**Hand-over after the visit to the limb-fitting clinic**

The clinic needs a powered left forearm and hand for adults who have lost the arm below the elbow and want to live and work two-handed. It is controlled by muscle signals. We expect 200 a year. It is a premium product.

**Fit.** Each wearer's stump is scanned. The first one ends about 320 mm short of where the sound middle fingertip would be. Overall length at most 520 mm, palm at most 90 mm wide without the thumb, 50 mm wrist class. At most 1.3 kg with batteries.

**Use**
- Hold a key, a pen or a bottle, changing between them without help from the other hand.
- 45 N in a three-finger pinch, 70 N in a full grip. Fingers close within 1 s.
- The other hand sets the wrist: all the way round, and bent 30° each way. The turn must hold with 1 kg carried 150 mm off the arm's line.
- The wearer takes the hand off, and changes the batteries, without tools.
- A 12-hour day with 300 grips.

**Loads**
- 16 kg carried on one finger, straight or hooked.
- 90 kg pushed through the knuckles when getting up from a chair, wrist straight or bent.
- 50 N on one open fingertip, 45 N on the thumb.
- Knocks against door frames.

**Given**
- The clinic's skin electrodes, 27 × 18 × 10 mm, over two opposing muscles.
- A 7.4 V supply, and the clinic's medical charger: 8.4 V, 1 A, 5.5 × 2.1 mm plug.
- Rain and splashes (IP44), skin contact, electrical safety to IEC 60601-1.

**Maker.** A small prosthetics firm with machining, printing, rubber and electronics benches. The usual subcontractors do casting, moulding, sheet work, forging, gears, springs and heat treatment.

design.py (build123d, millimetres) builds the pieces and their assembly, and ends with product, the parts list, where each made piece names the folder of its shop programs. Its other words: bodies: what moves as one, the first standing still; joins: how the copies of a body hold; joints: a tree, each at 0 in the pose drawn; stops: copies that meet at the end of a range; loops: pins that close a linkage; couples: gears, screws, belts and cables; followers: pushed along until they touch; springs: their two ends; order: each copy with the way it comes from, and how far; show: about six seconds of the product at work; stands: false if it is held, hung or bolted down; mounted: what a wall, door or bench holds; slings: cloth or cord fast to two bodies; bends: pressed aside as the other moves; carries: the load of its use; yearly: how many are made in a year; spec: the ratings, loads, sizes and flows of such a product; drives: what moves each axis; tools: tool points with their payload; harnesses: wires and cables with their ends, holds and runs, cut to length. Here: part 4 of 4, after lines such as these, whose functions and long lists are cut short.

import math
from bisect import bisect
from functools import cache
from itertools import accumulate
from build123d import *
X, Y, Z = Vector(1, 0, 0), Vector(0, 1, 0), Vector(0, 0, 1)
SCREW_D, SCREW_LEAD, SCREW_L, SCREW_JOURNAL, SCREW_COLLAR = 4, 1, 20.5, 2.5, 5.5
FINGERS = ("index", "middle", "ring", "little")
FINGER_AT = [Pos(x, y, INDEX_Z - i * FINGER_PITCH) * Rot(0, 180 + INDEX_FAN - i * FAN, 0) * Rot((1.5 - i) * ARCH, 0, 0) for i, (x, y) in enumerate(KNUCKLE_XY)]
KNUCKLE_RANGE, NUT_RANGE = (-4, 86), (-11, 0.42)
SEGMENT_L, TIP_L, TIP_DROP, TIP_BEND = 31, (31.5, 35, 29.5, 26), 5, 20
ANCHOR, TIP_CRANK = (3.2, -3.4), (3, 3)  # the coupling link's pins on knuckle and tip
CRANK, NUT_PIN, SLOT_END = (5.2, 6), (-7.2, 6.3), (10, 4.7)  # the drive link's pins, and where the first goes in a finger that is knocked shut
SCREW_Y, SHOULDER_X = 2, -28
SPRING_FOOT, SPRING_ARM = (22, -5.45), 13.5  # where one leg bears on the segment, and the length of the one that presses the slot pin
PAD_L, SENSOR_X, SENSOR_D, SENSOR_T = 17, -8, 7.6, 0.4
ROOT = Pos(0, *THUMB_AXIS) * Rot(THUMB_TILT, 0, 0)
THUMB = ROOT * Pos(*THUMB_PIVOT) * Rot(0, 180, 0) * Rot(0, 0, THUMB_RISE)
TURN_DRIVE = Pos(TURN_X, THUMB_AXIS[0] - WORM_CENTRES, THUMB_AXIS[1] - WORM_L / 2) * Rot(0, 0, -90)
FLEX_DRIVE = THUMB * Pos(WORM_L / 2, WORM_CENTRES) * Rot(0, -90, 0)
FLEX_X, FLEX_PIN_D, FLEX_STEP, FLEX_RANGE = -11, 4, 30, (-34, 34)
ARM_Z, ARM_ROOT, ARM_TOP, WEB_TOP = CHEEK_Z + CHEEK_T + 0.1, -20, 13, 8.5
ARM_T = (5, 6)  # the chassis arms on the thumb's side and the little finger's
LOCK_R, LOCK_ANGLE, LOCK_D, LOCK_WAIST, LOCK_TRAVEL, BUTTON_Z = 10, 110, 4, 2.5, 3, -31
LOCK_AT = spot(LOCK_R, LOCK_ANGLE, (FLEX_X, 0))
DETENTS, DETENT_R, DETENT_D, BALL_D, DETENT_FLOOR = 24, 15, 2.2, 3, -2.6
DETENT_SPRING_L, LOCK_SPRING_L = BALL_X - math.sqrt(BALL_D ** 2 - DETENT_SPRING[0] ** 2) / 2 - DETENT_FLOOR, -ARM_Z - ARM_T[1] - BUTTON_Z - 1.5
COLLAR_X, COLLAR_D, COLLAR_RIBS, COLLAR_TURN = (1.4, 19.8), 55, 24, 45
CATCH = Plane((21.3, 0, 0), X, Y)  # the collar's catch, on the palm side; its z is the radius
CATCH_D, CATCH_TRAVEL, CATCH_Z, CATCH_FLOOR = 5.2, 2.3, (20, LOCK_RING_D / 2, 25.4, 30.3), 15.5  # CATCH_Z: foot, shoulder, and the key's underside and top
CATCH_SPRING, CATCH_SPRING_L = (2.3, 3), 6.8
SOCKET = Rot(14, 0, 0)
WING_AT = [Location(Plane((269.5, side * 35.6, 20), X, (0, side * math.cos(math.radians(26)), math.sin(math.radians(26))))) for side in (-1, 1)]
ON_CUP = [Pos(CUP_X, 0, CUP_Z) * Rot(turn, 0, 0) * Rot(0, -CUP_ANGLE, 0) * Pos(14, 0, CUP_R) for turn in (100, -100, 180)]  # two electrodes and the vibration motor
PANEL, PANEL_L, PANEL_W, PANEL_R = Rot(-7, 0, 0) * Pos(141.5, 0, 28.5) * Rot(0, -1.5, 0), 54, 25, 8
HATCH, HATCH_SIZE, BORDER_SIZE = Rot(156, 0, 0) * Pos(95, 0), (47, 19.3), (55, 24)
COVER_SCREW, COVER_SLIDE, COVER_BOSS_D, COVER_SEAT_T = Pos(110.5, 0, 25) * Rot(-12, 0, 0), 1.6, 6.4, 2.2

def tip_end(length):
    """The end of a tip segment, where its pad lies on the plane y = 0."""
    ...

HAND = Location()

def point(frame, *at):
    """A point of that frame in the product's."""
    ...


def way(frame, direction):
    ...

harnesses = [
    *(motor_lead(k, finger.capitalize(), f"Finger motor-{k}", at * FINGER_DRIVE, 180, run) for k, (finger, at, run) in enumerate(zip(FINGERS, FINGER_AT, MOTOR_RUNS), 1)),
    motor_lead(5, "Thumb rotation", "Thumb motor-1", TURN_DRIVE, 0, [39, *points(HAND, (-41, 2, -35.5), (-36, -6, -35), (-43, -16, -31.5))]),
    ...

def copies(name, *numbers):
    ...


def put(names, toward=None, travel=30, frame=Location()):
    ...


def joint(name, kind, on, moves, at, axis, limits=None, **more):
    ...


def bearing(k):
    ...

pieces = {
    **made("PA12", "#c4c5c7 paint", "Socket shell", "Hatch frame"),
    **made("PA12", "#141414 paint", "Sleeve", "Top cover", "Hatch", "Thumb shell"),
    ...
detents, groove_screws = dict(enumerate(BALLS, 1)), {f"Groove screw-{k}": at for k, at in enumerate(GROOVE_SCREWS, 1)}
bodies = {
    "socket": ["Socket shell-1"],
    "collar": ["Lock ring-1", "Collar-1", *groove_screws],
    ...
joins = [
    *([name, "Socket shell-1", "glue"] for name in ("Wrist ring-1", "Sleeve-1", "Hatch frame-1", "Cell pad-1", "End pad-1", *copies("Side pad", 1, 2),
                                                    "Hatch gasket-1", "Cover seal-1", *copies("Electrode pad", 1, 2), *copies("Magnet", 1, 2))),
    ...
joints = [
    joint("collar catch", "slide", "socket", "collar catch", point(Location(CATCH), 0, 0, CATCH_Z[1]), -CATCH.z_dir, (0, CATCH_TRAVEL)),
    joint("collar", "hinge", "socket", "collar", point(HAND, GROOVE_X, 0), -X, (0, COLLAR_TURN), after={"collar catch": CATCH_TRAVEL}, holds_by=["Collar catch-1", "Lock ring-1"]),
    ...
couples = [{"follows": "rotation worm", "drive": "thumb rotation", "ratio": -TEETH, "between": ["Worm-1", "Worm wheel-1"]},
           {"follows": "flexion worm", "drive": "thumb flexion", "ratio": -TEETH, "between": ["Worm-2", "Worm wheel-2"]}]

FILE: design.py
drives = [{"joint": name, "by": [f"Thumb motor-{k}", f"Thumb motor shaft-{k}"], "rated": 0.55, "peak": 1.6, "speed": 79} for k, name in ((1, "thumb rotation"), (2, "thumb flexion"))]
tools = [{"on": "Thumb pad-1", "at": point(THUMB, 57, 1), "payload_kg": 0.5}]
springs = [{"copy": "Lock spring-1", "from": ["palm", point(HAND, *LOCK_AT, -ARM_Z - ARM_T[1])], "to": ["wrist lock", point(HAND, *LOCK_AT, -ARM_Z - ARM_T[1] - LOCK_SPRING_L)]},
           {"copy": "Catch spring-1", "from": ["socket", point(Location(CATCH), 0, 0, CATCH_FLOOR)], "to": ["collar catch", point(Location(CATCH), 0, 0, CATCH_FLOOR + CATCH_SPRING_L)]},
           *({"copy": f"Detent spring-{k}", "from": ["wrist", point(HAND, DETENT_FLOOR, *at)], "to": [f"detent {k}", point(HAND, DETENT_FLOOR + DETENT_SPRING_L, *at)]}
             for k, at in detents.items())]
loops, order, stops = [], [], []

for k, (finger, at, length) in enumerate(zip(FINGERS, FINGER_AT, TIP_L), 1):
    tip, across, end = f"{finger.capitalize()} tip-1", way(at, Z), at * Pos(SEGMENT_L, 0) * tip_end(length)
    bushes, pivots, link_pins = copies("Bush", *range(4 * k - 3, 4 * k + 1)), copies("Pivot pin", 2 * k - 1, 2 * k), (f"Link pin-{k}", f"Tip pin-{k}")
    strips, spacers = copies("Tip strip", 2 * k - 1, 2 * k), copies("Slot spacer", 2 * k - 1, 2 * k)
    bodies["palm"] += [f"{name}-{k}" for name in ("Knuckle", "Finger motor", "Bearing retainer", "Drive bearing outer", "Drive seal")]
    bodies["palm"] += [*bushes[:2], link_pins[0], f"Lead grommet-{8 + k}", *copies("Knuckle screw", 2 * k - 1, 2 * k)]
    bodies |= {f"{finger} segment": [f"First segment-{k}", f"Return spring-{k}", f"Lead grommet-{k}", *pivots],
               f"{finger} tip": [tip, *strips, f"Finger pad-{k}", f"Force sensor-{k}", f"Lead grommet-{4 + k}", *bushes[2:], link_pins[1]],
               f"{finger} coupler": [f"Coupling link-{k}", f"Link guard-{k}"],
               f"{finger} drive link": [f"Drive link-{k}", f"Slot pin-{k}", *spacers],
               f"{finger} nut": [f"Drive nut-{k}", f"Short pin-{k}"],
               f"{finger} screw": [f"Lead screw-{k}", f"Finger motor shaft-{k}", f"Drive bearing inner-{k}"]}
    joins += [*([name, f"Knuckle-{k}", "press"] for name in (*bushes[:2], link_pins[0])), *([name, tip, "press"] for name in (*bushes[2:], link_pins[1])),
              *([name, f"First segment-{k}", "press"] for name in pivots), *([link_pins[1], name, "press"] for name in strips),
              [f"Slot pin-{k}", f"Drive link-{k}", "press"], [f"Short pin-{k}", f"Drive nut-{k}", "press"], [f"Link guard-{k}", f"Coupling link-{k}", "glue"],
              [f"Lead grommet-{k}", f"First segment-{k}", "press"], [f"Lead grommet-{8 + k}", f"Knuckle-{k}", "glue"],
              *([name, tip, "glue"] for name in (f"Lead grommet-{4 + k}", f"Force sensor-{k}", f"Finger pad-{k}"))]
    joints += [joint(finger, "hinge", "palm", f"{finger} segment", point(at, 0, 0), across, KNUCKLE_RANGE),
               joint(f"{finger} middle joint", "hinge", f"{finger} segment", f"{finger} tip", point(at, SEGMENT_L, 0), across),
               joint(f"{finger} coupler", "hinge", f"{finger} tip", f"{finger} coupler", point(at * Pos(SEGMENT_L, 0), *TIP_CRANK), across),
               joint(f"{finger} nut", "slide", "palm", f"{finger} nut", point(at, NUT_PIN[0], SCREW_Y), way(at, X), NUT_RANGE),
               joint(f"{finger} drive link", "hinge", f"{finger} nut", f"{finger} drive link", point(at, *NUT_PIN), across),
               joint(f"{finger} screw", "hinge", "palm", f"{finger} screw", point(at, SHOULDER_X, SCREW_Y), way(at, X))]
    loops += [{"between": [f"{finger} coupler", "palm"], "at": point(at, *ANCHOR), "axis": across},
              {"between": [f"{finger} drive link", f"{finger} segment"], "at": point(at, *CRANK), "axis": across}]  # a pin in a slot, kept at its end by the return spring
    stops.append({"joint": finger, "at": KNUCKLE_RANGE[0], "between": [f"First segment-{k}", f"Knuckle-{k}"]})
    couples.append({"follows": f"{finger} screw", "drive": f"{finger} nut", "ratio": -360 / SCREW_LEAD, "between": [f"Lead screw-{k}", f"Drive nut-{k}"]})
    drives.append({"joint": finger, "by": [f"Finger motor-{k}", f"Finger motor shaft-{k}"], "rated": 0.4, "peak": 1.1, "speed": 102})
    tools.append({"on": f"Finger pad-{k}", "at": point(end, SENSOR_X, 5), "payload_kg": 0.5})
    springs.append({"copy": f"Return spring-{k}", "from": [f"{finger} drive link", point(at, *CRANK, -1.5)], "to": [f"{finger} segment", point(at, *SPRING_FOOT, 1.5)]})
    order += [
        {"group": f"{finger} nut", "steps": [put(f"Drive nut-{k}"), put(f"Drive link-{k}", Y, 10, at), put(f"Short pin-{k}", Z, 10, at)]},
        {"group": f"{finger} coupler", "steps": [put(f"Coupling link-{k}"), put(f"Link guard-{k}", -Y, 10, at)]},
        {"group": f"{finger} screw", "steps": [put(f"Lead screw-{k}"), put(bearing(k), X, 30, at)]},
        {"group": f"{finger} tip", "steps": [put(tip), put(bushes[2], Z, 10, at), put(bushes[3], -Z, 10, at), put(strips, -X, 15, at),
                                             put(f"Lead grommet-{4 + k}", Y, 15, end), put(f"Force sensor-{k}", Y, 15, end), put(f"Finger pad-{k}", Y, 15, end)]},
        {"group": finger, "steps": [
            put(f"Knuckle-{k}"), put(bushes[0], Z, 10, at), put(bushes[1], -Z, 10, at), put(f"Lead grommet-{8 + k}", -Y, 10, at), put(f"Return spring-{k}", Y, 20, at), put(f"@{finger} nut", Z, 15, at),
            put(f"Drive seal-{k}", -X, 15, at), put(f"@{finger} screw", -X, 35, at), put(f"Bearing retainer-{k}", -X, 10, at), put([f"Finger motor-{k}", f"Finger motor shaft-{k}"], -X, 10, at),
            put(f"@{finger} coupler", X, 15, at), put(link_pins[0], Z, 15, at), put(f"First segment-{k}", Vector(1, -0.2, 0), 50, at),
            put(spacers, Y, 15, at), put(f"Lead grommet-{k}", X, 25, at), put([pivots[0], f"Slot pin-{k}"], Z, 20, at), put(f"@{finger} tip", X, 15, at), put([pivots[1], link_pins[1]], Z, 20, at)]},
    ]

order += [
    *({"group": f"worm {k}", "steps": [put(f"Worm-{k}"), put(bearing(k + 4), -Z, 10, at), put(bearing(k + 6), Z, 10, at)]} for k, at in ((1, TURN_DRIVE), (2, FLEX_DRIVE))),
    {"group": "thumb shell", "steps": [put("Thumb shell-1"), put("Thumb pad-1", Vector(1, -1, 0), 40, THUMB)]},
    {"group": "thumb", "steps": [
        put("Thumb frame-1"), put("Bush-19", Z, 10, THUMB), put("Bush-20", -Z, 10, THUMB), put("Bush-22", -X, 10, THUMB), put("@worm 2", X, 30, THUMB), put("Worm bush-2", X, 10, THUMB),
        put(["Thumb motor-2", "Thumb motor shaft-2"], X, 10, THUMB), put("@thumb shell", X, 50, THUMB), put("Thumb screw-1", Z, 15, THUMB), put("Thumb screw-2", -Z, 15, THUMB)]},
    {"group": "fork", "steps": [
        put("Thumb fork-1"), put("Worm wheel-2", Y, 15, ROOT), put("Wheel pin-2", Z, 15, ROOT), put("Worm wheel-1", -X, 10), put("Wheel pin-1", -X, 15),
        put("@thumb", Y, 30, THUMB), put("Pivot pin-9", Z, 25, ROOT)]},
    {"group": "coupling", "steps": [put("Coupling-1"), put("Wrist bush-1", -X, 10), put("Wrist bush-2", X, 10)]},
    {"group": "base", "steps": [put("Wrist base-1"), put(copies("Short pin", 6, 7), -X, 10)]},
    {"group": "knuckles", "steps": [put("Knuckle block-1"), *(step for k, (finger, at) in enumerate(zip(FINGERS, FINGER_AT), 1)
                                                             for step in (put(f"@{finger}", Y, 25, at), put(copies("Knuckle screw", 2 * k - 1, 2 * k), -Y, 15, at)))]},
    {"group": "back", "steps": [put("Back shell-1"), put("Display-1", -Y, 10)]},
    {"group": "hand", "steps": [
        put("Chassis-1"), put("Bush-17", -X, 40), put("Bush-18", X, 6), put("Bush-21", Z, 10), put("@worm 1", -Z, 60), put("Worm bush-1", -Z, 40),
        put(["Thumb motor-1", "Thumb motor shaft-1"], -Z, 40), put("@fork", Y), put("Thumb axle-1", -X, 55), put("@knuckles", -Y), put(copies("Block screw", 1, 2, 3), Y),
        # The cheeks hang in line on their pins before the base is screwed to them.
        put(copies("Wrist cheek", 1, 2), X), put("Flexion pin-1", Z), put("Flexion pin-2", -Z), put("Lock spring-1", -Z), put("Lock pin-1", -Z, 65), put("Lock clip-1", Y),
        put("@base", X), put(copies("Cheek screw", 1, 2, 3, 4), X), put(copies("Detent spring", *detents), X), put(copies("Detent ball", *detents), X), put("@coupling", X),
        put("Ring nut-1", X, 10), put("Coax socket-1", X, 20),
        put(copies("Standoff", 1, 2, 3), -Y), put("Palm board-1", -Y), put(copies("Board screw", 1, 2, 3), -Y), put("@back", -Y), put("Palm shell-1", Y, 60),
        put([*copies("Shell screw", 1, 2), "Heel screw-1"], Y, 40), put("Glove-1", X, 110), put("Window-1", -Y, 10), put("Gaiter-1", X, 90, THUMB)]},
    {"group": "wrist ring", "steps": [put("Wrist ring-1"), put("Short pin-5", -X, 10)]},
    {"group": "liner", "steps": [put("Liner-1"), put("Vibration motor-1", Z, 20, SOCKET * ON_CUP[2])]},
    {"group": "cells", "steps": [put("Cell-1"), put("Cell-2", Y, 15, SOCKET * HATCH), {"put": ["Pull ribbon-1"], "in_place": "wound"}]},
    {"group": "top cover", "steps": [
        put("Top cover-1"), put("Cover insert-1", -Z, 40, SOCKET * COVER_SCREW), put("Power panel-1", Z, 15, SOCKET * PANEL),
        put(["Power switch-1", "Charging jack-1"], Z, 20, SOCKET * PANEL), put(["Switch nut-1", "Jack nut-1"], -Z, 35, SOCKET * PANEL)]},
    {"group": "hatch", "steps": [put("Hatch-1"), put(copies("Magnet", 3, 4), -Z, 15, SOCKET * HATCH)]},

    put("Socket shell-1"), put(copies("Magnet", 1, 2), Z, 20, SOCKET * HATCH), put("Sleeve-1", -X, 175),
    put("Hatch frame-1", Z, 20, SOCKET * HATCH), put("@wrist ring", -X, 20), put("Coax plug-1", -X, 35), put(copies("Plug screw", 1, 2), -X),
    put("Collar seal-1", -X, 20), put("Catch spring-1", Y, 20), put("Collar catch-1", Y, 15), put("Lock ring-1", -X, 20),
    *(put(name, Z, 10, at) for name, at in list(groove_screws.items())[2:]), put("Collar-1", -X, 25), *(put(name, Z, 10, at) for name, at in list(groove_screws.items())[:2]),
    put("Power board-1", Z, 55, SOCKET), put(copies("Shelf screw", 1, 2), Z, 60, SOCKET),
    *(put(name, Z, 55, SOCKET * HATCH) for name in ("Cell pad-1", "End pad-1", copies("Side pad", 1, 2), "Hatch gasket-1")),
    *({"put": [f"{name}-{k}"], "path": [way(SOCKET * at, Z * -depth), way(SOCKET, X * 40), way(SOCKET, Vector(60, 0, 60))]}
      for k, at in enumerate(ON_CUP[:2], 1) for name, depth in (("Electrode pad", 18), ("Electrode", 14))),
    put("@liner", Vector(1, 0, 0.2), 140, SOCKET),
    *(step for k, at in enumerate(WING_AT, 1) for step in (put(f"Wing nut-{k}", -Z, 10, SOCKET * at), put(f"Wing screw-{k}", Z, 15, SOCKET * at), put(f"Wing pad-{k}", -Z, 10, SOCKET * at))),
    put(["Cover seal-1", "Screw seal-1"], Z, 20, SOCKET), {"put": ["@top cover"], "path": [way(SOCKET, X * -COVER_SLIDE), way(SOCKET, Z * 50)]},
    put("Cover screw-1", -Z, 70, SOCKET * COVER_SCREW), put("@cells", Z, 55, SOCKET * HATCH), put("@hatch", Z, 25, SOCKET * HATCH), put("@hand", -X),  # the collar is turned open for the hand, and shut after it
]


def grip(index, middle, others, **more):
    return {"index": index, "middle": middle, "ring": others, "little": others, "wrist flexion": 0, **{name.replace("_", " "): value for name, value in more.items()}}


product = {
    "name": "Myoelectric below-elbow arm with a multi-grip hand",
    "yearly": 200,
    "pieces": pieces, "bodies": bodies, "joins": joins, "joints": joints, "loops": loops, "couples": couples, "springs": springs,
    "drives": drives, "tools": tools, "order": order, "harnesses": harnesses,
    "followers": [{"joint": f"detent {k}", "between": [f"Detent ball-{k}", "Coupling-1"], "toward": 1} for k in detents],
    "stops": [*stops, *({"joint": "collar", "at": angle, "between": ["Lock ring-1", "Short pin-5"]} for angle in (0, COLLAR_TURN)),
              {"joint": "wrist lock", "at": 0, "between": ["Lock clip-1", "Chassis-1"]}, {"joint": "wrist lock", "at": LOCK_TRAVEL, "between": ["Lock pin-1", "Chassis-1"]},
              {"joint": "collar catch", "at": 0, "between": ["Collar catch-1", "Collar-1"]}, {"joint": "collar catch", "at": CATCH_TRAVEL, "between": ["Collar catch-1", "Wrist ring-1"]}],
    "slings": [["Glove-1", "palm", "wrist"], ["Gaiter-1", "palm", "thumb"]],
    "bends": [["Gaiter-1", "Wrist base-1"], *(["Glove-1", name] for name in ("Collar-1", "Lock ring-1", "Wrist ring-1", "Coupling-1"))],
    "show": [
        {"move": grip(60, 70, 78), "seconds": 0.8}, {"move": {"thumb flexion": 42}, "seconds": 0.55},  # key grip
        {"move": {"wrist lock": LOCK_TRAVEL}, "seconds": 0.15}, {"move": {"wrist flexion": FLEX_STEP}, "seconds": 0.5},
        {"move": {"wrist flexion": 0}, "seconds": 0.5}, {"move": {"wrist lock": 0}, "seconds": 0.15},
        {"move": grip(0, 0, 0, thumb_flexion=-10, thumb_rotation=88, wrist_rotation=60), "seconds": 1.2},
        {"move": grip(47, 42, 78, thumb_flexion=33), "seconds": 0.8},  # tripod
        {"move": grip(0, 0, 0, thumb_flexion=-10, wrist_rotation=135), "seconds": 0.9},
        {"move": grip(78, 78, 78), "seconds": 0.8}, {"move": {"thumb flexion": 24}, "seconds": 0.45},  # power grip
        {"move": {"thumb flexion": -5}, "seconds": 0.4}, {"move": grip(0, 0, 0, thumb_flexion=0, thumb_rotation=0, wrist_rotation=0), "seconds": 1.2},
    ],
    "stands": False, "mounted": ["Socket shell-1"],  # the wearer's limb holds it through the liner
    "carries": [{"on": ["First segment-2"], "newtons": 157, "way": [-1, 0, 0]}],  # 16 kg on one finger of the hanging arm
    "spec": {"grams": 1050, "volts": 7.4, "size": [470, None, None],  # the mass is an estimate: 560 g of hand and 490 g of socket
             "loads": [{"on": "First segment-2", "newtons": 157, "way": [-1, 0, 0]}, {"on": "Knuckle block-1", "newtons": 880, "way": [1, 0, 0]},  # 16 kg on a finger, 90 kg through the hand
                       {"on": "First segment-2", "newtons": 157, "way": way(FINGER_AT[1], -Y), "at": point(FINGER_AT[1], 23, 4)},  # the same 16 kg, hung in the hook
                       {"on": "Middle tip-1", "newtons": 50, "way": way(FINGER_AT[1], -Y), "at": point(FINGER_AT[1], SEGMENT_L + TIP_L[1] + SENSOR_X, 2)},  # leaning on one open fingertip
                       {"on": "Thumb shell-1", "newtons": 45, "way": way(THUMB, Y), "at": point(THUMB, 57, 5.6)}]},
}
